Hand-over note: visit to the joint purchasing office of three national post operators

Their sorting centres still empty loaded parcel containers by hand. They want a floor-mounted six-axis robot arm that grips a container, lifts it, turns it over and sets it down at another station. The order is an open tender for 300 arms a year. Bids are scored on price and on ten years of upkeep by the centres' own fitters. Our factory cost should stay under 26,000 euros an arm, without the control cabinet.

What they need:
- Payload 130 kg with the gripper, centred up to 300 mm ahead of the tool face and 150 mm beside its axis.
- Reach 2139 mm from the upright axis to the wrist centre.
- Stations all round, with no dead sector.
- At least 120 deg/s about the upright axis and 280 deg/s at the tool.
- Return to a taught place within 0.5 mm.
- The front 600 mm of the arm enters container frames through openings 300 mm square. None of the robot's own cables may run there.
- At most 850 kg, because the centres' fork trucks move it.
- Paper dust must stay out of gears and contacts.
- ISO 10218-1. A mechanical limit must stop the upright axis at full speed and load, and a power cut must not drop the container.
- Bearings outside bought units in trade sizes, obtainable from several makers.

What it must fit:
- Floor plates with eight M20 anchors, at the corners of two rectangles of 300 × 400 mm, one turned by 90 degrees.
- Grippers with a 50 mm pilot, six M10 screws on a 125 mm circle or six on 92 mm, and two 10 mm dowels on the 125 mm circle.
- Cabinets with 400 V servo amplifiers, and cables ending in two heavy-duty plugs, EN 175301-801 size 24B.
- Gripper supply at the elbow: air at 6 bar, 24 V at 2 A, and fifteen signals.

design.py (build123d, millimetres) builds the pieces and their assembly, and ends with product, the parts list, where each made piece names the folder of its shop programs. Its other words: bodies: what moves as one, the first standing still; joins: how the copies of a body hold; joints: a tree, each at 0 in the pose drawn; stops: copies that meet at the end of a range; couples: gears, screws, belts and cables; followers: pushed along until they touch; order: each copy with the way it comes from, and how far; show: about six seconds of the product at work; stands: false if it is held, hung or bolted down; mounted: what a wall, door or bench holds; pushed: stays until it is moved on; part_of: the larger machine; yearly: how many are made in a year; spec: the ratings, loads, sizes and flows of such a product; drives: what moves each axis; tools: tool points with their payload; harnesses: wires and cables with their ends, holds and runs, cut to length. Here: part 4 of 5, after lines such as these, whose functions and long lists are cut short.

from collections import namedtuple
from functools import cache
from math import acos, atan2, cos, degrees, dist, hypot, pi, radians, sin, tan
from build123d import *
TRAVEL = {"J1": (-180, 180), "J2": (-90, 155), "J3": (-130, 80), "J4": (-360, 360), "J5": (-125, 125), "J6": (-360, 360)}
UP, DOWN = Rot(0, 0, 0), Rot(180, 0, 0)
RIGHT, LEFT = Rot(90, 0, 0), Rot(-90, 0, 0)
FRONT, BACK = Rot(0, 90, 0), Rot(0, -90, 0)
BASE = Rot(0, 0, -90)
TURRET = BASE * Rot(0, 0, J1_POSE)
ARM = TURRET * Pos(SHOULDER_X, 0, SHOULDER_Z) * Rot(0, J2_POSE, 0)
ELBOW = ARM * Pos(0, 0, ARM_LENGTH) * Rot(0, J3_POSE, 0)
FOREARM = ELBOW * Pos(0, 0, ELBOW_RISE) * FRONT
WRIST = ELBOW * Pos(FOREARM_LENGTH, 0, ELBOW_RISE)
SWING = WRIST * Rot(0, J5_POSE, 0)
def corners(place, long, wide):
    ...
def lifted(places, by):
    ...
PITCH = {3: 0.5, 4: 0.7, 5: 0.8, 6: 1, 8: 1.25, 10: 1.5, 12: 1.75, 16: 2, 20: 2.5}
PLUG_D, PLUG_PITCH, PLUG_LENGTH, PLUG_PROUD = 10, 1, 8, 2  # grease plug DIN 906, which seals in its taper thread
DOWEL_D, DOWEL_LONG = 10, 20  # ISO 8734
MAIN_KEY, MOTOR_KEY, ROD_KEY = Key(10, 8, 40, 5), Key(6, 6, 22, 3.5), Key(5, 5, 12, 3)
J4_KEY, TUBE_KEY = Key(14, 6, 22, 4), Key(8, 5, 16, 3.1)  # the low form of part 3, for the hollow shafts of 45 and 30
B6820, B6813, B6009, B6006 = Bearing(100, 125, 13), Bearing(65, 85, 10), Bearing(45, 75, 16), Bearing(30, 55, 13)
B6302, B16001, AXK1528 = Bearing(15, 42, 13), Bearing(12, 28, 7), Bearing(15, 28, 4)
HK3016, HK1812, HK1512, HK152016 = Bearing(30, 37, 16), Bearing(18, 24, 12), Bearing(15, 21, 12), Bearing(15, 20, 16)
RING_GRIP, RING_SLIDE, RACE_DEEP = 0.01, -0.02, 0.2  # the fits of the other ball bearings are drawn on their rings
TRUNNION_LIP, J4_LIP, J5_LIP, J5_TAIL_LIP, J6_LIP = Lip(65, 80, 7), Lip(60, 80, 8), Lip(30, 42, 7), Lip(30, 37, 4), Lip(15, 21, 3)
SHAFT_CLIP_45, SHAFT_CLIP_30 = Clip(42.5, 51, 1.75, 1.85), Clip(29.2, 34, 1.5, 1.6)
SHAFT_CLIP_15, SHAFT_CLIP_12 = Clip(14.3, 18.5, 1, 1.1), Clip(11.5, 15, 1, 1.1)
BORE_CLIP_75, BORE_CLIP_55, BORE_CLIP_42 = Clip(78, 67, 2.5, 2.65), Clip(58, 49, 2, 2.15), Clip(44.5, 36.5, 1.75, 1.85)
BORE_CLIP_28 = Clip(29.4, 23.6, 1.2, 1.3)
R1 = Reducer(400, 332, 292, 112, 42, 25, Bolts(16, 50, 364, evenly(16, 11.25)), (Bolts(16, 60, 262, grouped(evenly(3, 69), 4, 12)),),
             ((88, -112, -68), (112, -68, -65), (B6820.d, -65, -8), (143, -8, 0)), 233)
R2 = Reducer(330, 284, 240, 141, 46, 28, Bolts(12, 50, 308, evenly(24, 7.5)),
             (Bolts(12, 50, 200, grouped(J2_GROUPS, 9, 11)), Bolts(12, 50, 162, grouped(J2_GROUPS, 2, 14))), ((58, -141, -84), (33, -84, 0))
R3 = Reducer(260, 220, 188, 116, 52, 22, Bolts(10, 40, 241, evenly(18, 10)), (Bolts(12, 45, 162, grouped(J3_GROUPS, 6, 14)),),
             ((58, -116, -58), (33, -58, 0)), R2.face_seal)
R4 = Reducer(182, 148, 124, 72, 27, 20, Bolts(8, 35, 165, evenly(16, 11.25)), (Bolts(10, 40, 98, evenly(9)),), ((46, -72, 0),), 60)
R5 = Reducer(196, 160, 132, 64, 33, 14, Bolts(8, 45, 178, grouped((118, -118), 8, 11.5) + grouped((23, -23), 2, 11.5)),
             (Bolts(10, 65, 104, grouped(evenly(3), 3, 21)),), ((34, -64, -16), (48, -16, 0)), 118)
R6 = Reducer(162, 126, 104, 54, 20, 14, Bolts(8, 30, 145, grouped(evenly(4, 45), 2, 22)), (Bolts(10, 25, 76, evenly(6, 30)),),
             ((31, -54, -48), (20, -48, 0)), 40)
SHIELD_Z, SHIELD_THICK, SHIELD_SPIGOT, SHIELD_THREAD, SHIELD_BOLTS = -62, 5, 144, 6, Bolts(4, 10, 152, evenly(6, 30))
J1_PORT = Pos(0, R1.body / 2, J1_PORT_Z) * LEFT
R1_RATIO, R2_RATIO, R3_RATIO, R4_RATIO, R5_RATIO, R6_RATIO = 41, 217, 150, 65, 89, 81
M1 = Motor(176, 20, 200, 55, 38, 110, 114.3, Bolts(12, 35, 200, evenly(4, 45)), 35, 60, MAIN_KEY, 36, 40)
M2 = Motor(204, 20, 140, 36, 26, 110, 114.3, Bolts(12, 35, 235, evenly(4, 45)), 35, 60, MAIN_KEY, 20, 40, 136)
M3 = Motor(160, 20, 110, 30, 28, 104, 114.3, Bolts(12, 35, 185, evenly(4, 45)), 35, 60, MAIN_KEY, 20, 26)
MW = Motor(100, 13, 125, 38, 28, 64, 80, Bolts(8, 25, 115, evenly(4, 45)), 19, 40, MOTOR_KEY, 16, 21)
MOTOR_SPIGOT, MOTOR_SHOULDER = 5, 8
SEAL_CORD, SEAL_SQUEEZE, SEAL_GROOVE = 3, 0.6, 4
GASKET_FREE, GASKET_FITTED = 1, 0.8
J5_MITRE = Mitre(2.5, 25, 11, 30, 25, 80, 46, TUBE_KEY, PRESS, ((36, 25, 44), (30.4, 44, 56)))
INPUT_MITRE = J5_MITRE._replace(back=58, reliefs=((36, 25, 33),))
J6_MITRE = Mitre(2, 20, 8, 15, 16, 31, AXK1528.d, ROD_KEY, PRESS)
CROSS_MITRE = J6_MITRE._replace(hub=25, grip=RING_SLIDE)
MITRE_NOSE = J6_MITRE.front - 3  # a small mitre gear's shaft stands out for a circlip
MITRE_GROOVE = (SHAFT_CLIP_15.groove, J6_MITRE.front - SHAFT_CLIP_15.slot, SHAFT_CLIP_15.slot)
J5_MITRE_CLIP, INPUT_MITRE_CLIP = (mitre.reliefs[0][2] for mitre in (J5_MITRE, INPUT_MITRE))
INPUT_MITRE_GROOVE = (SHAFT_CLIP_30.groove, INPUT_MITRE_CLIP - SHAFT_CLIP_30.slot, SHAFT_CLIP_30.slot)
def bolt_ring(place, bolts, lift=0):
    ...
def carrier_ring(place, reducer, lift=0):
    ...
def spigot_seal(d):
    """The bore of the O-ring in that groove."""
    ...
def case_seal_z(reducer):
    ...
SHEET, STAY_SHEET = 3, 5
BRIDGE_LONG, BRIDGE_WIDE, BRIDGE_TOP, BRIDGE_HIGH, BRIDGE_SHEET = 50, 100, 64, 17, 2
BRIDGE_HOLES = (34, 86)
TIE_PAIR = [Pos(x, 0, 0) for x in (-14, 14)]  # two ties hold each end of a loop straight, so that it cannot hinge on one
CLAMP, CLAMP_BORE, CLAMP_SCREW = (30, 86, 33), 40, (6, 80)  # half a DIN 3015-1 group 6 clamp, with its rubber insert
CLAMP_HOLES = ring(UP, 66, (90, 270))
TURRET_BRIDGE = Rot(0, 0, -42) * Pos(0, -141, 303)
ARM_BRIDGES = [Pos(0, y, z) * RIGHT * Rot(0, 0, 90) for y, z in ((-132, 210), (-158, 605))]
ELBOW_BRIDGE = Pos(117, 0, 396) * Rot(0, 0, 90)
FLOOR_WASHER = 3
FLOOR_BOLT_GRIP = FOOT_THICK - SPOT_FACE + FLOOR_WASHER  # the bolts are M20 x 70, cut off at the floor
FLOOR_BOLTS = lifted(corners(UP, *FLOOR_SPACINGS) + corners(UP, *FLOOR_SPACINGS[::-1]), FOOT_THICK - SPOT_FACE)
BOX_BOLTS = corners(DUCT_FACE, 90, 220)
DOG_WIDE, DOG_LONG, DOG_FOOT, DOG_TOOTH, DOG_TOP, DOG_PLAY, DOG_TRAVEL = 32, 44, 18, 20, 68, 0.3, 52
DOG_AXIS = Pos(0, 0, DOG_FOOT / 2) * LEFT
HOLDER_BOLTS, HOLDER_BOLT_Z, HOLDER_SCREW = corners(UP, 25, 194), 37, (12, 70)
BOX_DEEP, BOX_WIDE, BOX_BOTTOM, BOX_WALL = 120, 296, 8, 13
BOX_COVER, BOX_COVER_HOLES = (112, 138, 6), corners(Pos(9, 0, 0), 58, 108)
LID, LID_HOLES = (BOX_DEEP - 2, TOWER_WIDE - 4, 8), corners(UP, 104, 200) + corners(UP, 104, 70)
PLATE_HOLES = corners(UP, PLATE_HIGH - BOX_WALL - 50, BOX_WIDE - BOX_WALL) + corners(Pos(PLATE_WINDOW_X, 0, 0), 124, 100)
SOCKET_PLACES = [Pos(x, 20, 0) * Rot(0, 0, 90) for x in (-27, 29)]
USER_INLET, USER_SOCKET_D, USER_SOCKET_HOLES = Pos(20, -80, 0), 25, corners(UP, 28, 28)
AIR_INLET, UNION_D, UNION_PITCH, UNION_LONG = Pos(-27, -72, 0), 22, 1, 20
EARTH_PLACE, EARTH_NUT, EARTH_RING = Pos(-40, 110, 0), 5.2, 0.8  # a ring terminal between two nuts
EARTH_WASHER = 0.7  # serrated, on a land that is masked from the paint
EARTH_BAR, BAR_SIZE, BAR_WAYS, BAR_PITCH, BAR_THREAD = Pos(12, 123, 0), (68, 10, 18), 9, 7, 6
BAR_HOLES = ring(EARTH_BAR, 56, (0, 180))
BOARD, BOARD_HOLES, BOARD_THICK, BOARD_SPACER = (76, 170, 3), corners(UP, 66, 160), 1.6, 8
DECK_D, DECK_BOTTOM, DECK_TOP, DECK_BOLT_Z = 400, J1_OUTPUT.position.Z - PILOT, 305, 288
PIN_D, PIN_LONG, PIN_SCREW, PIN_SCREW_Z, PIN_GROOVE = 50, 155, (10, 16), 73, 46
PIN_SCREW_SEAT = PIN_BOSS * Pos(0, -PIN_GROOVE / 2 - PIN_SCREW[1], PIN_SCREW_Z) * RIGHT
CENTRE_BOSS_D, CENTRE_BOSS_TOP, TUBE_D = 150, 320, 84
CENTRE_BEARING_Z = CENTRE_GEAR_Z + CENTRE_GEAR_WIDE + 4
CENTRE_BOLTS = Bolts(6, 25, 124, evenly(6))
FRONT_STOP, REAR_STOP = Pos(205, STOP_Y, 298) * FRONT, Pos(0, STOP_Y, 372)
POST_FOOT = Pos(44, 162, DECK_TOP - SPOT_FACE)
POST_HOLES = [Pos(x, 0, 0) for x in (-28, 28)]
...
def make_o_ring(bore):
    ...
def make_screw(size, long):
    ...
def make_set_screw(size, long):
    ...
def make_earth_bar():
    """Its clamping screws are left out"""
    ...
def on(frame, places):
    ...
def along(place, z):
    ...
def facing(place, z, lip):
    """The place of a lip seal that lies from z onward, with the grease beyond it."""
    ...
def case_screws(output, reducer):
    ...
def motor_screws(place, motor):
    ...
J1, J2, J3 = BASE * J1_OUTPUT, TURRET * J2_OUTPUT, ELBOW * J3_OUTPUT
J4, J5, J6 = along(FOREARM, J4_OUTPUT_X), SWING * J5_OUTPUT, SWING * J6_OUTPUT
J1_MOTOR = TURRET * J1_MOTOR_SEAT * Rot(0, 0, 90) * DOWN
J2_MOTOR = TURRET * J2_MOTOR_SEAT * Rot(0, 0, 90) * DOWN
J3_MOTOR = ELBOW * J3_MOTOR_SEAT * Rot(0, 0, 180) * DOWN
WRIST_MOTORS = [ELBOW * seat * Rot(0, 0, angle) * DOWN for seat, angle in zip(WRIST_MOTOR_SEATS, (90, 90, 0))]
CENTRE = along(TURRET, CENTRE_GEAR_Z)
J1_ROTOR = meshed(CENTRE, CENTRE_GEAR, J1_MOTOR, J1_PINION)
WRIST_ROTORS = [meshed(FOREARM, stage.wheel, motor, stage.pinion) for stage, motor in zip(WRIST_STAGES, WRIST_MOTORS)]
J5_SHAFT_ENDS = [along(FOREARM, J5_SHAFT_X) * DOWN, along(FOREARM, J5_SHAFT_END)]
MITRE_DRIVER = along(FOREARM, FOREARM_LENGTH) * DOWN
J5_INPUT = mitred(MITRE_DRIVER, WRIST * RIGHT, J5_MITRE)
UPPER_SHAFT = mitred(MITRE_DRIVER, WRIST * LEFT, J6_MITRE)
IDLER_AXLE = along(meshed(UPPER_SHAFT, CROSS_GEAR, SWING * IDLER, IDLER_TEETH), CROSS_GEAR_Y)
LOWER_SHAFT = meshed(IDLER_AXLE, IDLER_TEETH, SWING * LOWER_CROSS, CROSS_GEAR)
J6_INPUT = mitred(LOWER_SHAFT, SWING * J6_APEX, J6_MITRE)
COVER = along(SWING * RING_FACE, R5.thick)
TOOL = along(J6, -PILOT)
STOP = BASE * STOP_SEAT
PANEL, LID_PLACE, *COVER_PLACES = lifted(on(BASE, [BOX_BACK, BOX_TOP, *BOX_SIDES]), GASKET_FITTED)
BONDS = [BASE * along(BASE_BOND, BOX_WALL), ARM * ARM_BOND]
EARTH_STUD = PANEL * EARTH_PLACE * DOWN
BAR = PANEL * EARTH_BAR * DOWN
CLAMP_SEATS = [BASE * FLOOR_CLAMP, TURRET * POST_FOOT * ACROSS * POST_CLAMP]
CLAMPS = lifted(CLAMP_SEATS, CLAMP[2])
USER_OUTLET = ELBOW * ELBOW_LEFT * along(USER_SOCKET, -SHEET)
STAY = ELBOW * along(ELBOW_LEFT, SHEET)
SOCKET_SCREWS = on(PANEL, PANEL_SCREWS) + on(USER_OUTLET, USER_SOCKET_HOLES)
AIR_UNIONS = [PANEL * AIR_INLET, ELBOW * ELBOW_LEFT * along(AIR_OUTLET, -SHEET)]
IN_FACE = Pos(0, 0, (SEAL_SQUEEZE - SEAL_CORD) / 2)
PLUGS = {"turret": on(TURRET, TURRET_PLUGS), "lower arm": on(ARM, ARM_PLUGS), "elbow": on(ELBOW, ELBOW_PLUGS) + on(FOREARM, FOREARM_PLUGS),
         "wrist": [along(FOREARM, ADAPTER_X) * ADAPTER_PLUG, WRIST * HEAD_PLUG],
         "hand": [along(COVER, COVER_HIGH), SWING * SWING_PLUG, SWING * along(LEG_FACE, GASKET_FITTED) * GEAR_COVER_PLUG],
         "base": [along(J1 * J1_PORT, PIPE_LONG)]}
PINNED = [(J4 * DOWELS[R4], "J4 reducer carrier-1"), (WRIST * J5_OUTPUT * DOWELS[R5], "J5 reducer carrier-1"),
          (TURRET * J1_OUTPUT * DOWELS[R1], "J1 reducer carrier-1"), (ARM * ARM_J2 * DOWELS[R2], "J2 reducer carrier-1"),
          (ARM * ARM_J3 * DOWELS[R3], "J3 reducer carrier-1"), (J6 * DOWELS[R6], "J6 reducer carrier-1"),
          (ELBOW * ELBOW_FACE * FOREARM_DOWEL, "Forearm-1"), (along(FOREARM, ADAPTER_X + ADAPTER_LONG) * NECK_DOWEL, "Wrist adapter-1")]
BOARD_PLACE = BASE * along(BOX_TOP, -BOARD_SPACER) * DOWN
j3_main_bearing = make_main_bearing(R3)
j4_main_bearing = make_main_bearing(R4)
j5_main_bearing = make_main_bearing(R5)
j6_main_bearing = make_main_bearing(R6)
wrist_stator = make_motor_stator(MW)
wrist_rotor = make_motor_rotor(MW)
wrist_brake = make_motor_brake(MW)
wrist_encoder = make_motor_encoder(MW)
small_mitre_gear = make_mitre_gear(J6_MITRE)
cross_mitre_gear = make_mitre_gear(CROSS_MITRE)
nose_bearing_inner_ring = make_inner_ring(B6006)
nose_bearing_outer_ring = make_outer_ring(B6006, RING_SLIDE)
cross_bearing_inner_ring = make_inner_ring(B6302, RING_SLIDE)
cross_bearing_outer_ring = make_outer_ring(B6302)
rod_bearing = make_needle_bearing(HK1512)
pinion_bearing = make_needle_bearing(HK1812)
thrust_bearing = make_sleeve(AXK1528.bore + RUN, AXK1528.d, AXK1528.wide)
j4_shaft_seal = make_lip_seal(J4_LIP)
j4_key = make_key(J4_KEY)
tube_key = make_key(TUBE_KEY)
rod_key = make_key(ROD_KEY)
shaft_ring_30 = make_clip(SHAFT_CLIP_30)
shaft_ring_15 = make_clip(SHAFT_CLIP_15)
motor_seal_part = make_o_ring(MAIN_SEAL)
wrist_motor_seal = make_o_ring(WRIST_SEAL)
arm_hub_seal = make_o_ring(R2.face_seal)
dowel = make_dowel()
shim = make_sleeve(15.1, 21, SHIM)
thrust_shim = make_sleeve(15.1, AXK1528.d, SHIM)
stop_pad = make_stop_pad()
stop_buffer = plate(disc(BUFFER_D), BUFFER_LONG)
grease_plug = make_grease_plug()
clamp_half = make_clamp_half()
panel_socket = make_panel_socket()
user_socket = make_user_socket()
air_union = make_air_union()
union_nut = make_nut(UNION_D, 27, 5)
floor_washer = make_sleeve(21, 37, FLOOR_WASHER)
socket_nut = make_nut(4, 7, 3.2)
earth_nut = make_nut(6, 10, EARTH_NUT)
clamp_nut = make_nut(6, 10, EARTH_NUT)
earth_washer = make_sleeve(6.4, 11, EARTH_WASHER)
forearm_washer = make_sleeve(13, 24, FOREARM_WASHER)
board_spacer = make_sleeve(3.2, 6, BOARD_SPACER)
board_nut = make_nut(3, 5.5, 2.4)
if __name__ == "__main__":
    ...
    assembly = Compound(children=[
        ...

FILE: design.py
        J2 * make_output_seal(R2),  # J2 output seal-1
        J3 * make_reducer_case(R3),  # J3 reducer case-1
        ARM * ARM_J3 * make_reducer_carrier(R3),  # J3 reducer carrier-1
        *[place * j3_main_bearing for place in on(J3, main_bearing_places(R3))],  # J3 main bearing
        J3 * make_output_seal(R3),  # J3 output seal-1
        J4 * make_reducer_case(R4),  # J4 reducer case-1
        J4 * make_reducer_carrier(R4),  # J4 reducer carrier-1
        *[place * j4_main_bearing for place in on(J4, main_bearing_places(R4))],  # J4 main bearing
        J4 * make_output_seal(R4),  # J4 output seal-1
        J5 * make_reducer_case(R5),  # J5 reducer case-1
        WRIST * J5_OUTPUT * make_reducer_carrier(R5),  # J5 reducer carrier-1
        *[place * j5_main_bearing for place in on(J5, main_bearing_places(R5))],  # J5 main bearing
        J5 * make_output_seal(R5),  # J5 output seal-1
        J6 * make_reducer_case(R6),  # J6 reducer case-1
        J6 * make_reducer_carrier(R6),  # J6 reducer carrier-1
        *[place * j6_main_bearing for place in on(J6, main_bearing_places(R6))],  # J6 main bearing
        J6 * make_output_seal(R6),  # J6 output seal-1
        CENTRE * make_j1_input(),  # J1 input gear-1
        along(J2_MOTOR, MOTOR_SHOULDER) * make_input_gear(R2.long - 4),  # J2 input gear-1
        along(J3_MOTOR, MOTOR_SHOULDER) * make_input_gear(R3.long - 4),  # J3 input gear-1
        along(FOREARM, J4_SOCKET_X) * make_j4_input(),  # J4 input gear-1
        J5_INPUT * make_input_shaft(INPUT_MITRE, INPUT_MITRE_CLIP - 4, R5.bore[0][0], 113, INPUT_MITRE_GROOVE),  # J5 input shaft-1
        J5 * make_j5_shield(),  # J5 end shield-1
        J6_INPUT * make_input_shaft(J6_MITRE, MITRE_NOSE, R6.bore[1][0], 76, MITRE_GROOVE),  # J6 input shaft-1
        J1_MOTOR * make_motor_stator(M1),  # J1 stator-1
        J1_ROTOR * make_motor_rotor(M1),  # J1 rotor-1
        J1_MOTOR * make_motor_brake(M1),  # J1 brake-1
        J1_MOTOR * make_motor_encoder(M1),  # J1 encoder-1
        J2_MOTOR * make_motor_stator(M2),  # J2 stator-1
        J2_MOTOR * make_motor_rotor(M2),  # J2 rotor-1
        J2_MOTOR * make_motor_brake(M2),  # J2 brake-1
        J2_MOTOR * make_motor_encoder(M2),  # J2 encoder-1
        J3_MOTOR * make_motor_stator(M3),  # J3 stator-1
        J3_MOTOR * make_motor_rotor(M3),  # J3 rotor-1
        J3_MOTOR * make_motor_brake(M3),  # J3 brake-1
        J3_MOTOR * make_motor_encoder(M3),  # J3 encoder-1
        *[place * wrist_stator for place in WRIST_MOTORS],  # Wrist stator
        WRIST_ROTORS[0] * wrist_rotor,  # Wrist rotor-1
        WRIST_ROTORS[1] * wrist_rotor,  # Wrist rotor-2
        WRIST_ROTORS[2] * wrist_rotor,  # Wrist rotor-3
        *[place * wrist_brake for place in WRIST_MOTORS],  # Wrist brake
        *[place * wrist_encoder for place in WRIST_MOTORS],  # Wrist encoder
        MITRE_DRIVER * make_mitre_gear(J5_MITRE),  # Large mitre gear-1
        J5_INPUT * make_mitre_gear(INPUT_MITRE),  # Input mitre gear-1
        *[place * small_mitre_gear for place in (MITRE_DRIVER, J6_INPUT)],  # Small mitre gear
        *[place * cross_mitre_gear for place in (UPPER_SHAFT, LOWER_SHAFT)],  # Cross mitre gear
        along(CENTRE, J1_INPUT_FOOT) * make_inner_ring(B6820),  # J1 input bearing inner ring-1
        along(CENTRE, J1_INPUT_FOOT) * make_outer_ring(B6820),  # J1 input bearing outer ring-1
        along(TURRET, CENTRE_BEARING_Z) * make_inner_ring(B6820),  # Centre bearing inner ring-1
        along(TURRET, CENTRE_BEARING_Z) * make_outer_ring(B6820, RING_SLIDE),  # Centre bearing outer ring-1
        along(FOREARM, ROOT_BEARING_X) * make_inner_ring(B6009),  # Root bearing inner ring-1
        along(FOREARM, ROOT_BEARING_X) * make_outer_ring(B6009),  # Root bearing outer ring-1
        along(FOREARM, FRONT_BEARING_X) * make_inner_ring(B6009),  # Front bearing inner ring-1
        along(FOREARM, FRONT_BEARING_X) * make_outer_ring(B6009, RING_SLIDE),  # Front bearing outer ring-1
        *[place * nose_bearing_inner_ring for place in [along(FOREARM, NOSE_BEARING_X + z) for z in (0, B6006.wide + NOSE_SLEEVE_LONG)]],  # Nose bearing inner ring
        *[place * nose_bearing_outer_ring for place in [along(FOREARM, NOSE_BEARING_X + z) for z in (0, B6006.wide + NOSE_SLEEVE_LONG)]],  # Nose bearing outer ring
        *[along(FOREARM, x) * rod_bearing for x in ROD_BEARINGS_X],  # Rod bearing
        along(FOREARM, J5_SHAFT_X + STEADY_Z) * make_needle_bearing(HK152016),  # Steady bearing-1
        *[place * thrust_bearing for place in lifted(J5_SHAFT_ENDS, COLLAR_THICK)],  # Thrust bearing
        *[place * pinion_bearing for place in lifted(WRIST_MOTORS[:2], PINION_NOSE_X - CASE_BACK)],  # Pinion bearing
        *[place * cross_bearing_inner_ring for place in [along(UPPER_SHAFT, y) for y in CROSS_BEARINGS_Y]],  # Cross bearing inner ring
        *[place * cross_bearing_inner_ring for place in [along(LOWER_SHAFT, y) for y in CROSS_BEARINGS_Y]],  # Cross bearing inner ring
        *[place * cross_bearing_outer_ring for place in [along(UPPER_SHAFT, y) for y in CROSS_BEARINGS_Y]],  # Cross bearing outer ring
        *[place * cross_bearing_outer_ring for place in [along(LOWER_SHAFT, y) for y in CROSS_BEARINGS_Y]],  # Cross bearing outer ring
        along(UPPER_SHAFT, SUPPORT_Y) * make_inner_ring(B6813),  # Support bearing inner ring-1
        along(UPPER_SHAFT, SUPPORT_Y) * make_outer_ring(B6813, RING_SLIDE),  # Support bearing outer ring-1
        along(IDLER_AXLE, IDLER_BEARING_Z) * make_inner_ring(B16001),  # Idler bearing inner ring-1
        along(IDLER_AXLE, IDLER_BEARING_Z) * make_outer_ring(B16001, 0),  # Idler bearing outer ring-1
        along(FOREARM, J4_SHAFT_X) * make_needle_bearing(HK3016),  # Needle bearing-1
        along(FOREARM, FOREARM_START) * j4_shaft_seal,  # J4 shaft seal-1
        facing(FOREARM, FOREARM_WEB[1] - J4_LIP.wide, J4_LIP) * j4_shaft_seal,  # J4 shaft seal-2
        along(FOREARM, ADAPTER_X + ADAPTER_LIP_Z) * make_lip_seal(J5_LIP),  # J5 shaft seal-1
        along(FOREARM, J4_SHAFT_X + HK3016.wide) * make_lip_seal(J5_TAIL_LIP),  # J5 tail seal-1
        along(FOREARM, ROD_BEARINGS_X[0] + HK1512.wide) * make_lip_seal(J6_LIP),  # J6 shaft seal-1
        facing(UPPER_SHAFT, SUPPORT_FLOOR_Y - TRUNNION_LIP.wide, TRUNNION_LIP) * make_lip_seal(TRUNNION_LIP),  # Trunnion seal-1
        *[place * j4_key for place in [FOREARM * key_seat(B6009.bore, J4_KEY, J4_SHAFT_X + z) for z in J4_KEYS]],  # J4 key

        *[place * tube_key for place in [FOREARM * key_seat(J5_MITRE.bore, TUBE_KEY, J5_SHAFT_X + z) for z in J5_KEYS]],  # Tube key
        *[place * rod_key for place in [FOREARM * key_seat(J6_MITRE.bore, ROD_KEY, J6_SHAFT_X + z) for z in J6_KEYS]],  # Rod key
        UPPER_SHAFT * key_seat(J6_MITRE.bore, ROD_KEY, CROSS_KEY) * rod_key,  # Rod key-3
        LOWER_SHAFT * key_seat(J6_MITRE.bore, ROD_KEY, CROSS_KEY) * rod_key,  # Rod key-4
        along(FOREARM, J4_WHEEL_X - SHAFT_CLIP_45.thick) * make_clip(SHAFT_CLIP_45),  # Shaft ring 45-1
        *[place * shaft_ring_30 for place in [along(FOREARM, J5_SHAFT_X + z + 0.05) for z in J5_GROOVES]],  # Shaft ring 30
        along(J5_INPUT, INPUT_MITRE_CLIP - SHAFT_CLIP_30.thick) * shaft_ring_30,  # Shaft ring 30-5
        along(FOREARM, J6_WHEEL_X - SHAFT_CLIP_15.thick) * shaft_ring_15,  # Shaft ring 15-1
        along(MITRE_DRIVER, J6_MITRE.front - SHAFT_CLIP_15.thick) * shaft_ring_15,  # Shaft ring 15-2
        along(J6_INPUT, J6_MITRE.front - SHAFT_CLIP_15.thick) * shaft_ring_15,  # Shaft ring 15-3
        along(IDLER_AXLE, IDLER_CLIP_Z) * make_clip(SHAFT_CLIP_12),  # Shaft ring 12-1
        along(IDLER_AXLE, IDLER_CLIP_Z) * make_clip(BORE_CLIP_28),  # Bore ring 28-1
        along(FOREARM, ROOT_BEARING_X - BORE_CLIP_75.thick) * make_clip(BORE_CLIP_75),  # Bore ring 75-1
        along(FOREARM, ADAPTER_X + NOSE_GROOVE) * make_clip(BORE_CLIP_55),  # Bore ring 55-1
        along(LOWER_SHAFT, CROSS_TOP) * make_clip(BORE_CLIP_42),  # Bore ring 42-1
        *[place * motor_seal_part for place in [J1_MOTOR * IN_FACE, J2_MOTOR * IN_FACE]],  # Motor seal
        J3_MOTOR * IN_FACE * motor_seal_part,  # Motor seal-3
        *[place * wrist_motor_seal for place in [motor * IN_FACE for motor in WRIST_MOTORS]],  # Wrist motor seal
        along(TURRET, TUBE_Z + TUBE_SEAL_Z) * make_o_ring(spigot_seal(TUBE_D)),  # Tube seal-1
        along(TURRET, TUBE_Z + TUBE_FOOT_SEAL_Z) * make_o_ring(spigot_seal(TUBE_FOOT_D)),  # Tube foot seal-1
        along(FOREARM, FOREARM_SEAL_X) * make_o_ring(spigot_seal(FOREARM_SPIGOT)),  # Forearm seal-1
        along(FOREARM, ADAPTER_X + NECK_SEAL_Z) * make_o_ring(spigot_seal(ADAPTER_PILOT)),  # Neck seal-1
        along(J2, case_seal_z(R2)) * make_o_ring(spigot_seal(R2.body)),  # J2 case seal-1
        along(J3, case_seal_z(R3)) * make_o_ring(spigot_seal(R3.body)),  # J3 case seal-1
        along(J4, case_seal_z(R4)) * make_o_ring(spigot_seal(R4.body)),  # J4 case seal-1
        along(J5, case_seal_z(R5)) * make_o_ring(spigot_seal(R5.body)),  # J5 case seal-1
        along(J6, case_seal_z(R6)) * make_o_ring(spigot_seal(R6.body)),  # J6 case seal-1
        J1 * IN_FACE * make_o_ring(R1.face_seal),  # J1 face seal-1
        J4 * IN_FACE * make_o_ring(R4.face_seal),  # J4 face seal-1
        J5 * IN_FACE * make_o_ring(R5.face_seal),  # J5 face seal-1
        J6 * IN_FACE * make_o_ring(R6.face_seal),  # J6 face seal-1
        *[place * arm_hub_seal for place in [J2 * IN_FACE, J3 * IN_FACE]],  # Arm hub seal
        *[along(place, -DOWEL_LONG / 2) * dowel for place, _ in PINNED],  # Dowel
        along(UPPER_SHAFT, J6_MITRE.back) * shim,  # Shim-1
        along(LOWER_SHAFT, J6_MITRE.back) * shim,  # Shim-2
        *[place * thrust_shim for place in lifted(J5_SHAFT_ENDS, COLLAR_THICK + AXK1528.wide)],  # Thrust shim
        *[along(STOP * DOG_AXIS * side, DOG_LONG / 2) * stop_buffer for side in (UP, DOWN)],  # Stop buffer
        *[place * stop_pad for place in on(TURRET, [FRONT_STOP, REAR_STOP])],  # Stop pad
        *[place * stop_pad for place in on(ELBOW, [DOWN_STOP, BACK_STOP])],  # Stop pad
        *[place * grease_plug for place in lifted(PLUGS["turret"], PLUG_PROUD)],  # Grease plug
        *[place * grease_plug for place in lifted(PLUGS["lower arm"], PLUG_PROUD)],  # Grease plug
        *[place * grease_plug for place in lifted(PLUGS["elbow"], PLUG_PROUD)],  # Grease plug
        *[place * grease_plug for place in lifted(PLUGS["wrist"], PLUG_PROUD)],  # Grease plug
        *[place * grease_plug for place in lifted(PLUGS["hand"], PLUG_PROUD)],  # Grease plug
        *[place * grease_plug for place in lifted(PLUGS["base"], PLUG_PROUD)],  # Grease plug
        *[place * clamp_half for place in on(CLAMPS[0], (DOWN, UP))],  # Harness clamp
        *[place * clamp_half for place in on(CLAMPS[1], (DOWN, UP))],  # Harness clamp
        BAR * make_earth_bar(),  # Earth bar-1
        *[place * panel_socket for place in lifted(on(PANEL, SOCKET_PLACES), SHEET)],  # Panel socket
        along(PANEL * USER_INLET, SHEET) * user_socket,  # User socket-1
        along(USER_OUTLET, SHEET) * user_socket,  # User socket-2
        along(AIR_UNIONS[0], SHEET) * air_union,  # Air union-1
        along(AIR_UNIONS[1], SHEET) * air_union,  # Air union-2
        AIR_UNIONS[0] * DOWN * union_nut,  # Union nut-1
        AIR_UNIONS[1] * DOWN * union_nut,  # Union nut-2
        *[place * floor_washer for place in on(BASE, FLOOR_BOLTS)],  # Floor washer
        *[place * make_screw(20, FLOOR_BOLT_GRIP) for place in lifted(on(BASE, FLOOR_BOLTS), FLOOR_WASHER)],  # Floor bolt
        *[place * make_screw(*R1.case_bolts[:2]) for place in case_screws(J1, R1)],  # J1 case screw
        *[place * make_screw(*R1.carrier_bolts[0][:2]) for place in carrier_ring(TURRET, R1, DECK_BOLT_Z)],  # J1 carrier screw
        *[place * make_screw(*R2.case_bolts[:2]) for place in case_screws(J2, R2)],  # J2 case screw
        *[place * make_screw(*R2.carrier_bolts[0][:2]) for place in carrier_ring(ARM * HUB2, R2)],  # J2 carrier screw
        *[place * make_screw(*R3.case_bolts[:2]) for place in case_screws(J3, R3)],  # J3 case screw
        *[place * make_screw(*R3.carrier_bolts[0][:2]) for place in carrier_ring(ARM * HUB3, R3)],  # J3 carrier screw
        *[place * make_screw(*R4.case_bolts[:2]) for place in case_screws(J4, R4)],  # J4 case screw
        *[place * make_screw(*R4.carrier_bolts[0][:2]) for place in carrier_ring(FOREARM, R4, ADAPTER_X + ADAPTER_BOLT_Z)],  # J4 carrier screw
        *[place * make_screw(*R5.case_bolts[:2]) for place in bolt_ring(COVER, R5.case_bolts, COVER_BOLT_Z)],  # Wrist cover screw
        *[place * make_screw(*R5.carrier_bolts[0][:2]) for place in carrier_ring(WRIST * HEAD_RIGHT, R5, J5_BOLT_GRIP)],  # J5 carrier screw
        *[place * make_screw(*SHIELD_BOLTS[:2]) for place in on(J5, shield_screws(SHIELD_THICK))],  # Shield screw
        *[place * make_screw(*R6.case_bolts[:2]) for place in case_screws(J6, R6)],  # J6 case screw
        *[place * make_screw(*R6.carrier_bolts[0][:2]) for place in carrier_ring(TOOL, R6, TOOL_BOLT_Z)],  # Tool flange screw
        *[place * forearm_washer for place in bolt_ring(FOREARM, FOREARM_BOLTS, CASE_FRONT + FOREARM_FLANGE)],  # Forearm washer
        *[place * make_screw(*FOREARM_BOLTS[:2]) for place in bolt_ring(FOREARM, FOREARM_BOLTS, CASE_FRONT + FOREARM_FLANGE + FOREARM_WASHER)],  # Forearm screw
        *[place * make_screw(*NECK_BOLTS[:2]) for place in bolt_ring(WRIST * FRONT, NECK_BOLTS, NECK_X + NECK_FLANGE)],  # Neck screw
        *[place * make_screw(*TRUNNION_BOLTS[:2]) for place in bolt_ring(WRIST * LEFT, TRUNNION_BOLTS, TRUNNION_BOLT_Y)],  # Trunnion screw
        *[place * make_screw(5, 55) for place in lifted((UPPER_SHAFT, LOWER_SHAFT), DRAW_SCREW_Y)],  # Draw screw
        *[place * make_screw(4, 12) for place in on(SWING * along(LEG_FACE, GASKET_FITTED + GEAR_COVER_THICK), GEAR_COVER_HOLES)],  # Gear cover screw
        *[place * make_screw(*M1.bolts[:2]) for place in motor_screws(J1_MOTOR, M1) + motor_screws(J2_MOTOR, M2)],  # Motor screw
        *[place * make_screw(*M1.bolts[:2]) for place in motor_screws(J3_MOTOR, M3)],  # Motor screw
        *[place * make_screw(*MW.bolts[:2]) for place in [spot for motor in WRIST_MOTORS for spot in motor_screws(motor, MW)]],  # Wrist motor screw
        along(J1_ROTOR, MOTOR_SHOULDER + J1_PINION_SEAT + 3) * make_screw(8, 20),  # J1 pinion screw-1
        along(J2_MOTOR, MOTOR_SHOULDER + INPUT_SCREW_Z) * make_screw(8, 35),  # Input gear screw-1
        along(J3_MOTOR, MOTOR_SHOULDER + INPUT_SCREW_Z) * make_screw(8, 35),  # Input gear screw-2
        along(WRIST_ROTORS[0], MOTOR_SHOULDER + PINION_SCREW_Z) * make_screw(6, 25),  # Wrist pinion screw-1
        along(WRIST_ROTORS[1], MOTOR_SHOULDER + PINION_SCREW_Z) * make_screw(6, 25),  # Wrist pinion screw-2
        along(WRIST_ROTORS[2], MOTOR_SHOULDER + PINION_SCREW_Z) * make_screw(6, 25),  # Wrist pinion screw-3
        *[place * make_screw(*CENTRE_BOLTS[:2]) for place in bolt_ring(CENTRE, CENTRE_BOLTS, CENTRE_BOLT_Z)],  # Centre gear screw
        *[place * make_screw(*TUBE_BOLTS[:2]) for place in bolt_ring(along(TURRET, TUBE_Z) * DOWN, TUBE_BOLTS)],  # Tube screw
        *[place * make_screw(*HOLDER_SCREW) for place in on(along(STOP, HOLDER_BOLT_Z), HOLDER_BOLTS)],  # Stop holder screw
        TURRET * PIN_SCREW_SEAT * make_set_screw(*PIN_SCREW),  # Stop pin screw-1
        *[place * make_screw(6, 40) for place in on(ELBOW * along(ELBOW_ZERO, ZERO_BOLT_Z), ZERO_HOLES)],  # Zero block screw
        *[place * make_screw(*CLAMP_SCREW) for place in on(along(CLAMPS[0], CLAMP[2]), CLAMP_HOLES)],  # Clamp screw
        *[place * make_screw(*CLAMP_SCREW) for place in on(along(CLAMPS[1], CLAMP[2]), CLAMP_HOLES)],  # Clamp screw
        *[place * clamp_nut for place in on(CLAMP_SEATS[1] * along(DOWN, STAY_SHEET), CLAMP_HOLES)],  # Clamp nut
        *[place * make_screw(6, 12) for place in corners(TURRET * along(TURRET_BRIDGE, BRIDGE_SHEET), *BRIDGE_HOLES)],  # Bracket screw
        *[place * make_screw(6, 12) for place in on(TURRET * along(POST_FOOT, STAY_SHEET), POST_HOLES)],  # Bracket screw
        *[place * make_screw(6, 12) for place in corners(ARM * along(ARM_BRIDGES[0], BRIDGE_SHEET), *BRIDGE_HOLES)],  # Bracket screw
        *[place * make_screw(6, 12) for place in corners(ARM * along(ARM_BRIDGES[1], BRIDGE_SHEET), *BRIDGE_HOLES)],  # Bracket screw
        *[place * make_screw(6, 12) for place in corners(ELBOW * along(ELBOW_BRIDGE, BRIDGE_SHEET), *BRIDGE_HOLES)],  # Bracket screw
        *[place * make_screw(8, 16) for place in on(ELBOW * along(ELBOW_RIGHT, STAY_SHEET), SIDE_HOLES)],  # Side bracket screw
        *[place * make_screw(8, 20) for place in on(along(STAY, STAY_SHEET), SIDE_HOLES)],  # Stay screw
        *[place * make_screw(8, 25) for place in lifted(on(BASE, BOX_BOLTS), BOX_WALL)],  # Box screw
        *[place * make_screw(6, 12) for place in [along(side, SHEET) * hole for side in COVER_PLACES for hole in BOX_COVER_HOLES]],  # Cover screw
        *[place * make_screw(6, 12) for place in on(along(LID_PLACE, SHEET), LID_HOLES)],  # Cover screw
        *[place * make_screw(5, 12) for place in on(along(PANEL, SHEET), PLATE_HOLES)],  # Plate screw
        *[place * make_screw(4, 12) for place in lifted(SOCKET_SCREWS[:-4], SHEET + 4)],  # Socket screw
        *[place * make_screw(4, 12) for place in lifted(SOCKET_SCREWS[-4:], SHEET + 4)],  # Socket screw
        *[place * socket_nut for place in [hole * DOWN for hole in SOCKET_SCREWS[:-4]]],  # Socket nut
        *[place * socket_nut for place in [hole * DOWN for hole in SOCKET_SCREWS[-4:]]],  # Socket nut
        along(PANEL * EARTH_PLACE, SHEET) * make_screw(6, 16),  # Earth screw-1
        along(BONDS[1], EARTH_WASHER + EARTH_RING) * make_screw(6, 16),  # Earth screw-2
        along(BONDS[0], EARTH_WASHER + EARTH_RING) * make_screw(6, 25),  # Base earth screw-1
        *[place * make_screw(4, 8) for place in on(along(PANEL, SHEET), BAR_HOLES)],  # Earth bar screw
        *[place * earth_washer for place in (EARTH_STUD, *BONDS)],  # Earth washer
        *[place * earth_nut for place in [along(EARTH_STUD, EARTH_WASHER + z) for z in (0, EARTH_NUT + EARTH_RING)]],  # Earth nut
        *[place * make_screw(3, 16) for place in on(along(LID_PLACE, SHEET), BOARD_HOLES)],  # Board screw
        *[place * board_spacer for place in on(BOARD_PLACE * DOWN, BOARD_HOLES)],  # Board spacer
        *[place * board_nut for place in on(along(BOARD_PLACE, BOARD_THICK), BOARD_HOLES)],  # Board nut
    ])

# ================================================================ product

IVORY = "#f0edda paint"
# EN-GJL-250, EN-GJS-500-7 and A356. The foundry solution-treats and ages the A356 to T6, and a gear shop grinds the hardened
# gears' flanks to DIN 3962 quality 6; neither has a step of its own
IRON, DUCTILE, A356, AL6061 = "cast iron", "ductile iron", "aluminium A356", "aluminium 6061-T6"
GEAR_STEEL, C45, SHAFTING, DC01, S355 = "case-hardening steel 16MnCr5", "steel C45", "hardened shaft steel", "steel DC01", "structural steel S355"
TOUGH_STEEL = "alloy steel 42CrMo4"  # bought quenched and tempered


def made(name, material, finish):
    return {name: {"folder": name.lower().replace(" ", "_"), "material": material, "finish": finish}}


def bought(what, finish="steel", **more):
    return {"bought": what, "finish": finish, **more}


def screw(size, long, finish="blackened steel", **more):
    """Class 12.9. Screws and nuts are set with thread locker, which is not listed among the joins"""
    return bought(f"ISO4762 M{size}x{long}", finish, **more)


def o_ring(bore):
    return bought(f"ORING {bore}x{SEAL_CORD}", "black rubber", material="rubber NBR")


def lip_seal(lip):
    return bought("rotary shaft seal {}x{}x{}".format(*lip), "black rubber", material="rubber NBR")


def mitre_gear(mitre, hand, fit):
    return bought(f"ground spiral mitre gear of a matched pair, {hand} hand, module {mitre.module}, {mitre.teeth} teeth, keyed bore finished to {mitre.bore} {fit}")


def point(place, z=0):
    return [round(v, 3) for v in along(place, z).position]


def heading(place):
    return [round(v, 6) for v in Plane(place).z_dir]


def threads(places, size, deep, male=False, pitch=None):
    return [{"male": male, "d": size, "pitch": pitch or PITCH[size], "from": point(place), "to": point(place, -deep)} for place in places]


def carrier_threads(reducer):
    return threads(carrier_ring(UP, reducer), reducer.carrier_bolts[0].size, carrier_thread(reducer))


def shaft_thread(motor):
    return threads([Pos(0, 0, motor.shaft_long)], shaft_screw(motor), SHAFT_THREAD)


def copies(name, last, first=1):
    return [f"{name}-{k}" for k in range(first, last + 1)]


def hinge(name, parent, body, axis, pose=None):
    limits = {} if pose is None else {"range": [end - pose for end in TRAVEL[name]]}
    return {"name": name, "type": "hinge", "on": parent, "moves": body, "at": point(axis), "axis": heading(axis), **limits}


def spindle(name, parent, axis):
    return hinge(name, parent, name, axis)


def couple(follows, drive, ratio, *between, **more):
    return {"follows": follows, "drive": drive, "ratio": ratio, "between": list(between), **more}


def drive(joint, motor, number, rated, peak, speed, **more):
    return {"joint": joint, "by": [f"{motor} stator-{number}", f"{motor} rotor-{number}"], "rated": rated, "peak": peak, "speed": speed, "brake": True, **more}


def put(side, travel, *names):
    """A step of assembly: the copies come in along the z of `side`."""
    return {"put": list(names), "from": heading(side), "travel": travel}


def led_in(names, *moves):
    """A step of assembly with several moves (side, travel), listed from the place outward."""
    return {"put": names, "path": [[travel * v for v in heading(side)] for side, travel in moves]}


def group(name, first, *later):
    return {"group": name, "steps": [{"put": list(first)}, *later]}


def reducer_parts(joint):
    return [f"{joint} reducer case-1", f"{joint} reducer carrier-1", *copies(f"{joint} main bearing", 2), f"{joint} output seal-1"]


def sealed_unit(joint, output, face_seal, dowel, *later, shaft=()):
    """A reducer gets its two O-rings and its dowel at the bench."""
    return group(f"{joint} unit", [*reducer_parts(joint), *shaft], put(output * DOWN, 80, f"{joint} case seal-1"), put(output, 40, face_seal), put(output, 20, dowel), *later)


def mitre_steps(number, shaft, *way_in):
    """Shim, key, mitre gear and nut of a cross shaft, and its screw."""
    return [led_in([f"Shim-{number}"], (shaft, -24), *way_in), led_in([f"Rod key-{number + 2}"], (shaft * FRONT, 4), (shaft, -20), *way_in),
            led_in([f"Cross mitre gear-{number}"], (shaft, -20), *way_in), led_in([f"Mitre nut-{number}"], (shaft, -8), *way_in), put(shaft, 80, f"Draw screw-{number}")]


def motor_parts(name, number=1):
    return [f"{name} {part}-{number}" for part in ("stator", "rotor", "brake", "encoder")]


def rings(name, number=1):
    return [f"{name} {part} ring-{number}" for part in ("inner", "outer")]


def motor_steps(joint, name, number, place, seal, gear_parts, screws):
    """The pinion goes on the motor at the bench; then the motor goes in."""
    return [group(f"{joint} motor", motor_parts(name, number), put(place, 100, seal), *(put(place, 130, part) for part in gear_parts)),
            put(place * DOWN, 260, f"@{joint} motor"), put(place * DOWN, 50, *screws)]


REDUCERS = {"J1": f"hollow cycloidal reducer 400, sealed underneath, with a grease port, 2900 N m, {R1_RATIO}:1", "J2": f"cycloidal reducer 330, 6300 N m, {R2_RATIO}:1",
            "J3": f"cycloidal reducer 260, 2800 N m, {R3_RATIO}:1", "J4": f"hollow cycloidal reducer 182, 730 N m, {R4_RATIO}:1",
            "J5": f"cycloidal reducer 196, 780 N m, {R5_RATIO}:1", "J6": f"cycloidal reducer 162, 410 N m, {R6_RATIO}:1"}
MOTORS = {name: f"AC servo motor 400 V {power} kW, {torque} N m continuous at stall, 4500 rpm at most, with 24 V brake and absolute encoder"
          for name, power, torque in (("J1", 4, 25.5), ("J2", 5.5, 36), ("J3", 3.5, 23), ("Wrist", 1.5, 7.6))}

# The drives, the supplies and the stop circuit are in the controller's cabinet, so the cables end at the base's sockets.
#   Motors    400 V three-phase, one servo amplifier an axis; 14, 25, 14, 6, 6 and 6 A without end, 2.5 times that for
#             seconds; at most 350 V of back EMF at top speed. One screened cable a motor: U, V, W, PE and the brake pair
#   Cables    all are jacketed, screened torsion cables for 360 degrees a metre each way, the motors' with thin ETFE walls,
#             and each plug's gland closes on one jacket. J1 twists them by 330 degrees a metre, loose along 540 of its axis
#   Socket    the power socket's six modules: 3 x 40 A for each of J1 to J3 (pins 1 to 9), twice 6 x 16 A for the wrist
#             (10 to 18 of 21), 12 x 10 A for the brakes (22 to 33); its end states the first rating only
#   Earth     the frame's two first-make contacts go to the connector plate and the earth bar; from the bar, a core goes to
#             box and base, to the lower arm and to each motor, whose cable's screen is crimped into the same ferrule
#   Brakes    24 V, 1 A (wrist 0.5 A), one relay output an axis, through the same plugs; they close by spring
#   Encoders  5 V, 0.1 A each, and RS-485, in three twisted pairs; each screen goes over the encoder board to the signal socket
#   Back-up   3.6 V, 30 uA an encoder, from three lithium cells on the encoder board
#   Overload  each amplifier watches its motor's current and trips
#   Stop      the stop button drops the amplifiers' contactor and the brakes' 24 V
#   Tool      24 V, 2 A, seventeen signal cores and air at 6 bar, from the base to the user bracket at the elbow
SLEEVE_R, SLEEVE = 21, "white sleeve 40"  # silver-coated glass cloth, in which the cables slide loose
AXES = {1: (J1_MOTOR, M1, "J1 {}-1", 14), 2: (J2_MOTOR, M2, "J2 {}-1", 25), 3: (J3_MOTOR, M3, "J3 {}-1", 14),
        **{k + 3: (WRIST_MOTORS[k - 1], MW, f"Wrist {{}}-{k}", 6) for k in (1, 2, 3)}}
# power plug, mm2 of the phases, the cable's diameter, amps of the brake
FEEDS = {M1: ("M40 6", 4, 11, 1), M2: ("M40 6", 10, 14.5, 1), M3: ("M23 6", 4, 11, 1), MW: ("M17 6", 1.5, 8.5, 0.5)}
# the ways that the cables leave each motor's angled power and encoder plugs
EXITS = {1: (DOWN, None), 2: (TURRET * BACK, TURRET * BACK), 3: (ELBOW, ELBOW), 4: (ELBOW * FRONT, ELBOW * Rot(0, 35, 0)), 5: (ELBOW, ELBOW), 6: (ELBOW * LEFT, ELBOW * LEFT)}


def plug(copy, kind, mouth, way=None, **more):
    return {"on": copy, "by": kind, "at": point(mouth), "out": heading(mouth), **({"exit": heading(way)} if way else {}), **more}


def tie(copy, place, above):
    return {"tie": copy, "at": point(place, above), "along": heading(place * FRONT)}


def tie_pair(name, copy, place, above):
    return {f"{name} {k}": tie(copy, place * spot, above) for k, spot in enumerate(TIE_PAIR, 1)}


def clamped(copy, place, **more):
    return {"by": copy, "at": point(place), "along": heading(place * FRONT), **more}


def breakout(frame, at, way):
    return {"at": point(frame * Pos(at)), "along": heading(frame * way)}


def led(frame, *spots):
    return [point(frame * Pos(spot)) for spot in spots]


def covered(cover, *via):
    return {"via": list(via), "cover": cover}


def axis_ends(axis):
    place, motor, name, _ = AXES[axis]
    return {f"motor {axis}": plug(name.format("stator"), FEEDS[motor][0], place * power_socket(motor), EXITS[axis][0], keyed="by length and label"),
            f"encoder {axis}": plug(name.format("encoder"), "M12 8", place * encoder_socket(motor), EXITS[axis][1], keyed="by length and label"),
            f"board {axis}": {"board": "Encoder board-1", "ref": f"J{axis + 1}", "keyed": "by label"}}


def earth_end(copy, seat, lift, way):
    return {"on": copy, "by": "ring M6", "at": point(seat, lift), "out": heading(way), "row": heading(seat)}


def motor_cores(axis):
    """(net, its terminal in the connector box, mm2, colour, amps), in the order of the motor's pins."""
    _, motor, _, amps = AXES[axis]
    _, size, _, brake = FEEDS[motor]
    return [*((f"{phase}{axis}", f"power.{3 * axis - 3 + k}", size, colour, amps) for k, (phase, colour) in enumerate(zip("UVW", ("brown", "black", "grey")), 1)),
            ("PE", f"bar.{axis}", size, "green-yellow", 0),
            *((f"BRAKE{axis}{pole}", f"power.{2 * axis + 20 + k}", 0.5, colour, brake) for k, (pole, colour) in enumerate(zip("+-", ("red", "white"))))]


def motor_cable(axis):
    _, size, d, _ = FEEDS[AXES[axis][1]]
    return {"kind": f"4x{size} screened ETFE torsion robot cable 600 V with brake pair", "d": d, "from": "jackets", "to": f"motor {axis}",
            "cores": [[net, str(6 * axis - 6 + pin), str(pin), f"{colour} {mm2} mm2", amps] for pin, (net, _, mm2, colour, amps) in enumerate(motor_cores(axis), 1)]}


def motor_tails(axis):
    """The cores of a motor's cable inside the connector box, beyond the end of its jacket."""
    return [[net, terminal, f"jackets.{6 * axis - 6 + pin}", f"{mm2} mm2 flex 600 V {colour}", amps] for pin, (net, terminal, mm2, colour, amps) in enumerate(motor_cores(axis), 1)]


def encoder_cable(axis):
    cores = [("+5V", "red", 0.1), ("GND", "black", 0.1), (f"SD{axis}+", "blue", 0.02), (f"SD{axis}-", "violet", 0.02),
             (f"VBAT{(axis + 1) // 2}", "orange", 0), ("GND", "white", 0), ("SCREEN", "grey", 0)]
    return {"kind": "7x0.14 screened torsion robot cable, twisted pairs and drain wire", "d": 5.2, "from": f"board {axis}", "to": f"encoder {axis}", "cores": pin_to_pin(cores)}


def pin_to_pin(cores):
    return [[net, str(pin), str(pin), *rest] for pin, (net, *rest) in enumerate(cores, 1)]


SIGNALS = [("+5V", "red", 0.6), ("GND", "black", 0.6), *((f"SD{axis}{pole}", colour, 0.02) for axis in AXES for pole, colour in (("+", "blue"), ("-", "violet"))), ("SCREEN", "grey", 0)]
USER_CORES = [("+24V", "brown 0.5 mm2", 2), ("0V", "blue 0.5 mm2", 2)] + [(f"USER{k}", "white", 0.05) for k in range(1, 18)]
HARNESSES = [
    {"name": "Arm harness", "after": "Earth washer-3",

     "ends": {"power": plug("Connector plate-1", "heavy-duty 35", along(PANEL * SOCKET_PLACES[0] * DOWN, 1), drawn="Panel socket-1", amps=40, fitted_in_place=True),
              "jackets": {"by": "strip", **breakout(BASE, (-235, 8, 58), Rot(0, 0, -14) * FRONT)},
              "bar": plug("Earth bar-1", "ferrule", along(BAR, BAR_SIZE[2]), row=heading(BAR * FRONT), pitch=BAR_PITCH),
              "earth": earth_end("Earth screw-1", EARTH_STUD, EARTH_WASHER + EARTH_NUT, BASE),
              "base earth": earth_end("Base earth screw-1", BONDS[0], EARTH_WASHER, DOWN),
              "arm earth": earth_end("Earth screw-2", BONDS[1], EARTH_WASHER, ARM * DOWN),
              "user in": plug("Connector plate-1", "M23 19", along(PANEL * USER_INLET * DOWN, 1), drawn="User socket-1", fitted_in_place=True),
              "user out": plug("User bracket-1", "M23 19", along(USER_OUTLET * DOWN, 1), drawn="User socket-2", fitted_in_place=True),
              "air in": plug("Air union-1", "fitting", along(AIR_UNIONS[0] * DOWN, UNION_LONG - SHEET)),
              "air out": plug("Air union-2", "fitting", along(AIR_UNIONS[1] * DOWN, UNION_LONG - SHEET)),
              **{name: end for axis in AXES for name, end in axis_ends(axis).items()}},
     "holds": {"tower": breakout(BASE, (-328, 44, 150), DOWN),
               "comb": breakout(BASE, (-290, 40, 70), Rot(0, 0, -40) * FRONT),
               "duct": breakout(BASE, (-170, 0, 53), FRONT),
               "floor": clamped("Harness clamp-1", CLAMPS[0], after="@floor clamp"),
               "post": clamped("Harness clamp-3", CLAMPS[1]),
               "J1 branch": breakout(TURRET, (-255, 90, 350), RIGHT),
               **tie_pair("deck", "Tie bridge-1", TURRET * TURRET_BRIDGE, BRIDGE_HIGH + SLEEVE_R),
               **tie_pair("arm low", "Tie bridge-2", ARM * ARM_BRIDGES[0], BRIDGE_HIGH + SLEEVE_R),
               **tie_pair("arm high", "Tie bridge-3", ARM * ARM_BRIDGES[1], BRIDGE_HIGH + SLEEVE_R),
               **tie_pair("bracket", "Elbow bracket-1", ELBOW * ELBOW_RIGHT * ELBOW_TIE, STAY_SHEET + SLEEVE_R),
               "roof": tie("Tie bridge-4", ELBOW * ELBOW_BRIDGE * TIE_PAIR[1], BRIDGE_HIGH + SLEEVE_R),
               "fork": breakout(ELBOW, (117, 55, 434), LEFT),
               "upper branch": tie("Cable stay-1", STAY * STAY_TIES[0], -10),
               "side branch": tie("Cable stay-1", STAY * STAY_TIES[1], STAY_SHEET + 12),
               "stay foot": tie("Cable stay-1", STAY * STAY_TIES[2], STAY_SHEET + 9)},
     # The runs behind the connector plate lie in bights, so that it can be drawn off while wired.
     "runs": [covered("ties", "power", 125, *led(BASE, (-330, 50, 60)), "comb", 66, "jackets", 66, "duct"),
              ["power", 130, "earth"],
              covered("ties", "comb", 135, *led(BASE, (-320, 108, 95)), "bar"),
              ["bar", 150, *led(BASE, (-335, 120, 55), (-300, 115, 35)), "base earth"],
              ["user in", 265, *led(BASE, (-320, -88, 102), (-245, -45, 72)), "duct"],
              ["air in", 255, *led(BASE, (-310, -85, 50), (-240, -45, 50)), "duct"],
              *([f"board {axis}", long, "tower"] for axis, long in zip(AXES, (86, 87, 83, 84, 86, 87))),
              # a loop that lets the lid be tipped up, still plugged in, to change the cells
              covered("ties", "tower", 290, *led(BASE, (-330, 75, 120), (-315, 100, 105), (-290, 60, 105), (-235, 15, 85)), "duct"),
              ["duct", 45.5, "floor", 1280, *led(BASE, (-32, 0, 86), (0, 0, 160)), *led(TURRET, (0, 0, 330), (0, 0, 520), (0, 0, 700), (22, 110, 800), (44, 221, 690)), "post"],
              covered(SLEEVE, "post", 495, *led(TURRET, (25, 235, 380), (-99, 266, 350), (-205, 205, 350)), "J1 branch", 258, *led(TURRET, (-215, -10, 345)), "deck 1", 28, "deck 2",
                      660, *led(TURRET, (40, -190, 345), (152, -190, 397), (242, -190, 481), (250, -190, 578)), "arm low 1", 28, "arm low 2", 372, "arm high 1", 28, "arm high 2",
                      642, *led(ARM, (-30, -205, 800), (-15, -205, 950)), "bracket 1", 28, "bracket 2", 243, *led(ELBOW, (98, -100, 460)), "roof"),
              ["arm low 2", 100, "arm earth"],
              covered("braid", "roof", 41.2, "fork", 125, "upper branch"),
              covered("braid", "fork", 215, *led(ELBOW, (120, 135, 410), (108, 168, 350)), "side branch", 172, "stay foot"),
              ["side branch", 149, "air out"],
              ["post", 315, *led(TURRET, (110, 200, 360)), "motor 2"],
              ["post", 315, *led(TURRET, (105, 235, 400)), "encoder 2"],
              ["J1 branch", 215, *led(TURRET, (-255, -10, 385)), "motor 1"],
              ["J1 branch", 355, *led(TURRET, (-258, 35, 400), (-250, 15, 500), (-225, -10, 590)), "encoder 1"],
              ["fork", 290, *led(ELBOW, (150, 150, 420), (145, 187, 335)), "user out"],
              ["upper branch", 220, *led(ELBOW, (-15, 75, 430)), "motor 6"],
              ["upper branch", 295, *led(ELBOW, (-85, 85, 420)), "encoder 6"],
              ["upper branch", 140, "motor 5"],
              ["upper branch", 240, *led(ELBOW, (-80, 135, 415)), "encoder 5"],
              ["upper branch", 320, *led(ELBOW, (-55, 140, 390), (-62, 142, 290)), "encoder 4"],
              ["side branch", 170, "motor 4"],
              ["stay foot", 285, *led(ELBOW, (-20, 155, 108), (-115, 122, 95)), "motor 3"],
              ["stay foot", 215, "encoder 3"]],
     "wires": [*(wire for axis in AXES for wire in motor_tails(axis)),
               *(["PE", start, end, f"{mm2} mm2 flex 600 V green-yellow"]
                 for start, end, mm2 in (("power.PE1", "bar.7", 10), ("power.PE2", "earth.1", 6), ("bar.8", "arm earth.1", 4), ("bar.9", "base earth.1", 10)))],
     "cables": [*map(motor_cable, AXES), *map(encoder_cable, AXES), {"kind": "PU hose 12x8", "d": 12, "from": "air in", "to": "air out"},
                {"kind": "19x0.25 screened torsion robot cable", "d": 9.5, "from": "user in", "to": "user out", "cores": pin_to_pin(USER_CORES)}]},
    {"name": "Signal lead", "after": "Plate screw-1",
     "ends": {"signals": plug("Connector plate-1", "heavy-duty 48", along(PANEL * SOCKET_PLACES[1] * DOWN, 1), drawn="Panel socket-2", amps=16, keyed="coding pins"),
              "board": {"board": "Encoder board-1", "ref": "J1"}},
     "runs": [["signals", 335, *led(BASE, (-325, -25, 128), (-305, -75, 150), (-305, -50, 195)), "board"]],
     "cables": [{"kind": "15x0.14 screened cable, twisted pairs and drain wire", "d": 6.5, "from": "signals", "to": "board", "cores": pin_to_pin(SIGNALS)}]},
]

product = {
    "name": "Six-axis industrial robot arm, 130 kg",
    "yearly": 300,
    "pieces": {
        **made("Base", IRON, IVORY),
        **made("Connector box", A356, IVORY),
        **made("Duct gasket", "rubber NBR", "black rubber"),
        **made("Connector plate", DC01, IVORY),
        **made("Plate gasket", "rubber NBR", "black rubber"),
        **made("Box cover", DC01, IVORY),
        **made("Box cover gasket", "rubber NBR", "black rubber"),
        **made("Battery lid", DC01, IVORY),
        **made("Lid gasket", "rubber NBR", "black rubber"),
        **made("Encoder board", "FR4", "green plastic"),
        **made("Turret", DUCTILE, IVORY),
        **made("Lower arm", DUCTILE, IVORY),
        **made("Elbow housing", A356, IVORY),
        **made("Forearm", A356, IVORY),
        **made("Wrist adapter", "aluminium 7075-T6", IVORY),
        **made("Wrist housing", DUCTILE, IVORY),
        **made("Swing housing", DUCTILE, IVORY),
        **made("Wrist cover", AL6061, IVORY),
        **made("Gear cover", "aluminium 5052-H32", IVORY),
        **made("Gear cover gasket", "rubber NBR", "black rubber"),
        **made("Tool flange", C45, "blackened steel"),
        **made("Cable tube", "acetal (POM)", "black plastic"),
        **made("Guide tube", "acetal (POM)", "white plastic"),
        **made("Centre gear", GEAR_STEEL, "steel"),
        **made("J1 pinion", GEAR_STEEL, "steel"),
        **made("Pinion washer", C45, "steel"),
        **made("J4 pinion", GEAR_STEEL, "steel"),
        **made("J4 wheel", GEAR_STEEL, "steel"),
        **made("J4 shaft", C45, "steel"),
        **made("J5 pinion", GEAR_STEEL, "steel"),
        **made("J5 wheel", GEAR_STEEL, "steel"),
        **made("J5 shaft", SHAFTING, "steel"),
        **made("J6 pinion", GEAR_STEEL, "steel"),
        **made("J6 wheel", GEAR_STEEL, "steel"),
        **made("J6 shaft", SHAFTING, "steel"),
        **made("Trunnion", C45, "steel"),
        **made("Cross shaft", GEAR_STEEL, "steel"),
        **made("Idler gear", GEAR_STEEL, "steel"),
        **made("Idler stud", C45, "steel"),
        **made("Spacer", C45, "steel"),
        **made("Nose sleeve", C45, "steel"),
        **made("Cross spacer", C45, "steel"),
        **made("Mitre nut", C45, "steel"),
        **made("Distance ring", C45, "steel"),
        **made("Thrust collar", C45, "steel"),
        **made("Zero block", C45, "blackened steel"),
        **made("Stop holder", TOUGH_STEEL, "blackened steel"),
        **made("Stop dog", TOUGH_STEEL, "blackened steel"),
        **made("Stop pin", S355, IVORY),
        **made("Tie bridge", DC01, "zinc steel"),
        **made("Harness post", S355, IVORY),
        **made("Elbow bracket", S355, IVORY),
        **made("User bracket", S355, "black paint"),
        **made("Cable stay", S355, "black paint"),
        "J1 reducer case": bought(REDUCERS["J1"], IVORY, grams=23500, threads=threads([J1_PORT], PLUG_D, PLUG_LENGTH, pitch=PLUG_PITCH)),
        "J1 reducer carrier": bought(REDUCERS["J1"], grams=38500, threads=carrier_threads(R1) + threads(bolt_ring(along(DOWN, R1.long), TUBE_BOLTS), TUBE_BOLTS.size, 14)),
        "J1 main bearing": bought(REDUCERS["J1"], grams=1900),
        "J1 output seal": bought(REDUCERS["J1"], "black rubber", material="rubber NBR", grams=150),
        "J2 reducer case": bought(REDUCERS["J2"], "steel", grams=19100),
        "J2 reducer carrier": bought(REDUCERS["J2"], grams=38700, threads=carrier_threads(R2)),
        "J2 main bearing": bought(REDUCERS["J2"], grams=1900),
        "J2 output seal": bought(REDUCERS["J2"], "black rubber", material="rubber NBR", grams=130),
        "J3 reducer case": bought(REDUCERS["J3"], "steel", grams=9000),
        "J3 reducer carrier": bought(REDUCERS["J3"], grams=19500, threads=carrier_threads(R3)),
        "J3 main bearing": bought(REDUCERS["J3"], grams=800),
        "J3 output seal": bought(REDUCERS["J3"], "black rubber", material="rubber NBR", grams=70),
        "J4 reducer case": bought(REDUCERS["J4"], IVORY, grams=3200),
        "J4 reducer carrier": bought(REDUCERS["J4"], grams=4600, threads=carrier_threads(R4)),
        "J4 main bearing": bought(REDUCERS["J4"], grams=300),
        "J4 output seal": bought(REDUCERS["J4"], "black rubber", material="rubber NBR", grams=30),
        "J5 reducer case": bought(REDUCERS["J5"], IVORY, grams=3300, threads=threads(shield_screws(0), SHIELD_BOLTS.size, SHIELD_THREAD)),
        "J5 reducer carrier": bought(REDUCERS["J5"], grams=4600),
        "J5 main bearing": bought(REDUCERS["J5"], grams=200),
        "J5 output seal": bought(REDUCERS["J5"], "black rubber", material="rubber NBR", grams=35),
        "J6 reducer case": bought(REDUCERS["J6"], IVORY, grams=2100),
        "J6 reducer carrier": bought(REDUCERS["J6"], grams=3400, threads=carrier_threads(R6)),
        "J6 main bearing": bought(REDUCERS["J6"], grams=200),
        "J6 output seal": bought(REDUCERS["J6"], "black rubber", material="rubber NBR", grams=25),
        "J1 input gear": bought(REDUCERS["J1"], grams=2900, threads=threads(bolt_ring(UP, CENTRE_BOLTS), CENTRE_BOLTS.size, 11.5)),
        "J2 input gear": bought(REDUCERS["J2"], grams=1100),
        "J3 input gear": bought(REDUCERS["J3"], grams=1000),
        "J4 input gear": bought(REDUCERS["J4"], grams=810),
        "J5 input shaft": bought(REDUCERS["J5"], grams=500),
        "J5 end shield": bought(REDUCERS["J5"], grams=750),
        "J6 input shaft": bought(REDUCERS["J6"], grams=140),
        "J1 stator": bought(MOTORS["J1"], "black paint", grams=15500),
        "J1 rotor": bought(MOTORS["J1"], grams=6500, threads=shaft_thread(M1)),
        "J1 brake": bought(MOTORS["J1"], "black paint", grams=3800),
        "J1 encoder": bought(MOTORS["J1"], "black paint", grams=700),
        "J2 stator": bought(MOTORS["J2"], "black paint", grams=20500),
        "J2 rotor": bought(MOTORS["J2"], grams=9000, threads=shaft_thread(M2)),
        "J2 brake": bought(MOTORS["J2"], "black paint", grams=2900),
        "J2 encoder": bought(MOTORS["J2"], "black paint", grams=500),
        "J3 stator": bought(MOTORS["J3"], "black paint", grams=11700),
        "J3 rotor": bought(MOTORS["J3"], grams=5100, threads=shaft_thread(M3)),
        "J3 brake": bought(MOTORS["J3"], "black paint", grams=2400),
        "J3 encoder": bought(MOTORS["J3"], "black paint", grams=500),
        "Wrist stator": bought(MOTORS["Wrist"], "black paint", grams=4200),
        "Wrist rotor": bought(MOTORS["Wrist"], grams=1700, threads=shaft_thread(MW)),
        "Wrist brake": bought(MOTORS["Wrist"], "black paint", grams=1000),
        "Wrist encoder": bought(MOTORS["Wrist"], "black paint", grams=250),
        "Large mitre gear": mitre_gear(J5_MITRE, "left", "R6, long hub"),
        "Input mitre gear": mitre_gear(INPUT_MITRE, "right", "R6"),
        "Small mitre gear": mitre_gear(J6_MITRE, "left", "R6"),
        "Cross mitre gear": mitre_gear(CROSS_MITRE, "right", "H7"),
        "J1 input bearing inner ring": bought(REDUCERS["J1"]),
        "J1 input bearing outer ring": bought(REDUCERS["J1"]),
        "Centre bearing inner ring": bought("ball bearing 6820, 100x125x13"),
        "Centre bearing outer ring": bought("ball bearing 6820, 100x125x13"),
        "Root bearing inner ring": bought("ball bearing 6009-2RS, 45x75x16"),
        "Root bearing outer ring": bought("ball bearing 6009-2RS, 45x75x16"),
        "Front bearing inner ring": bought("ball bearing 6009-2RS, 45x75x16"),
        "Front bearing outer ring": bought("ball bearing 6009-2RS, 45x75x16"),
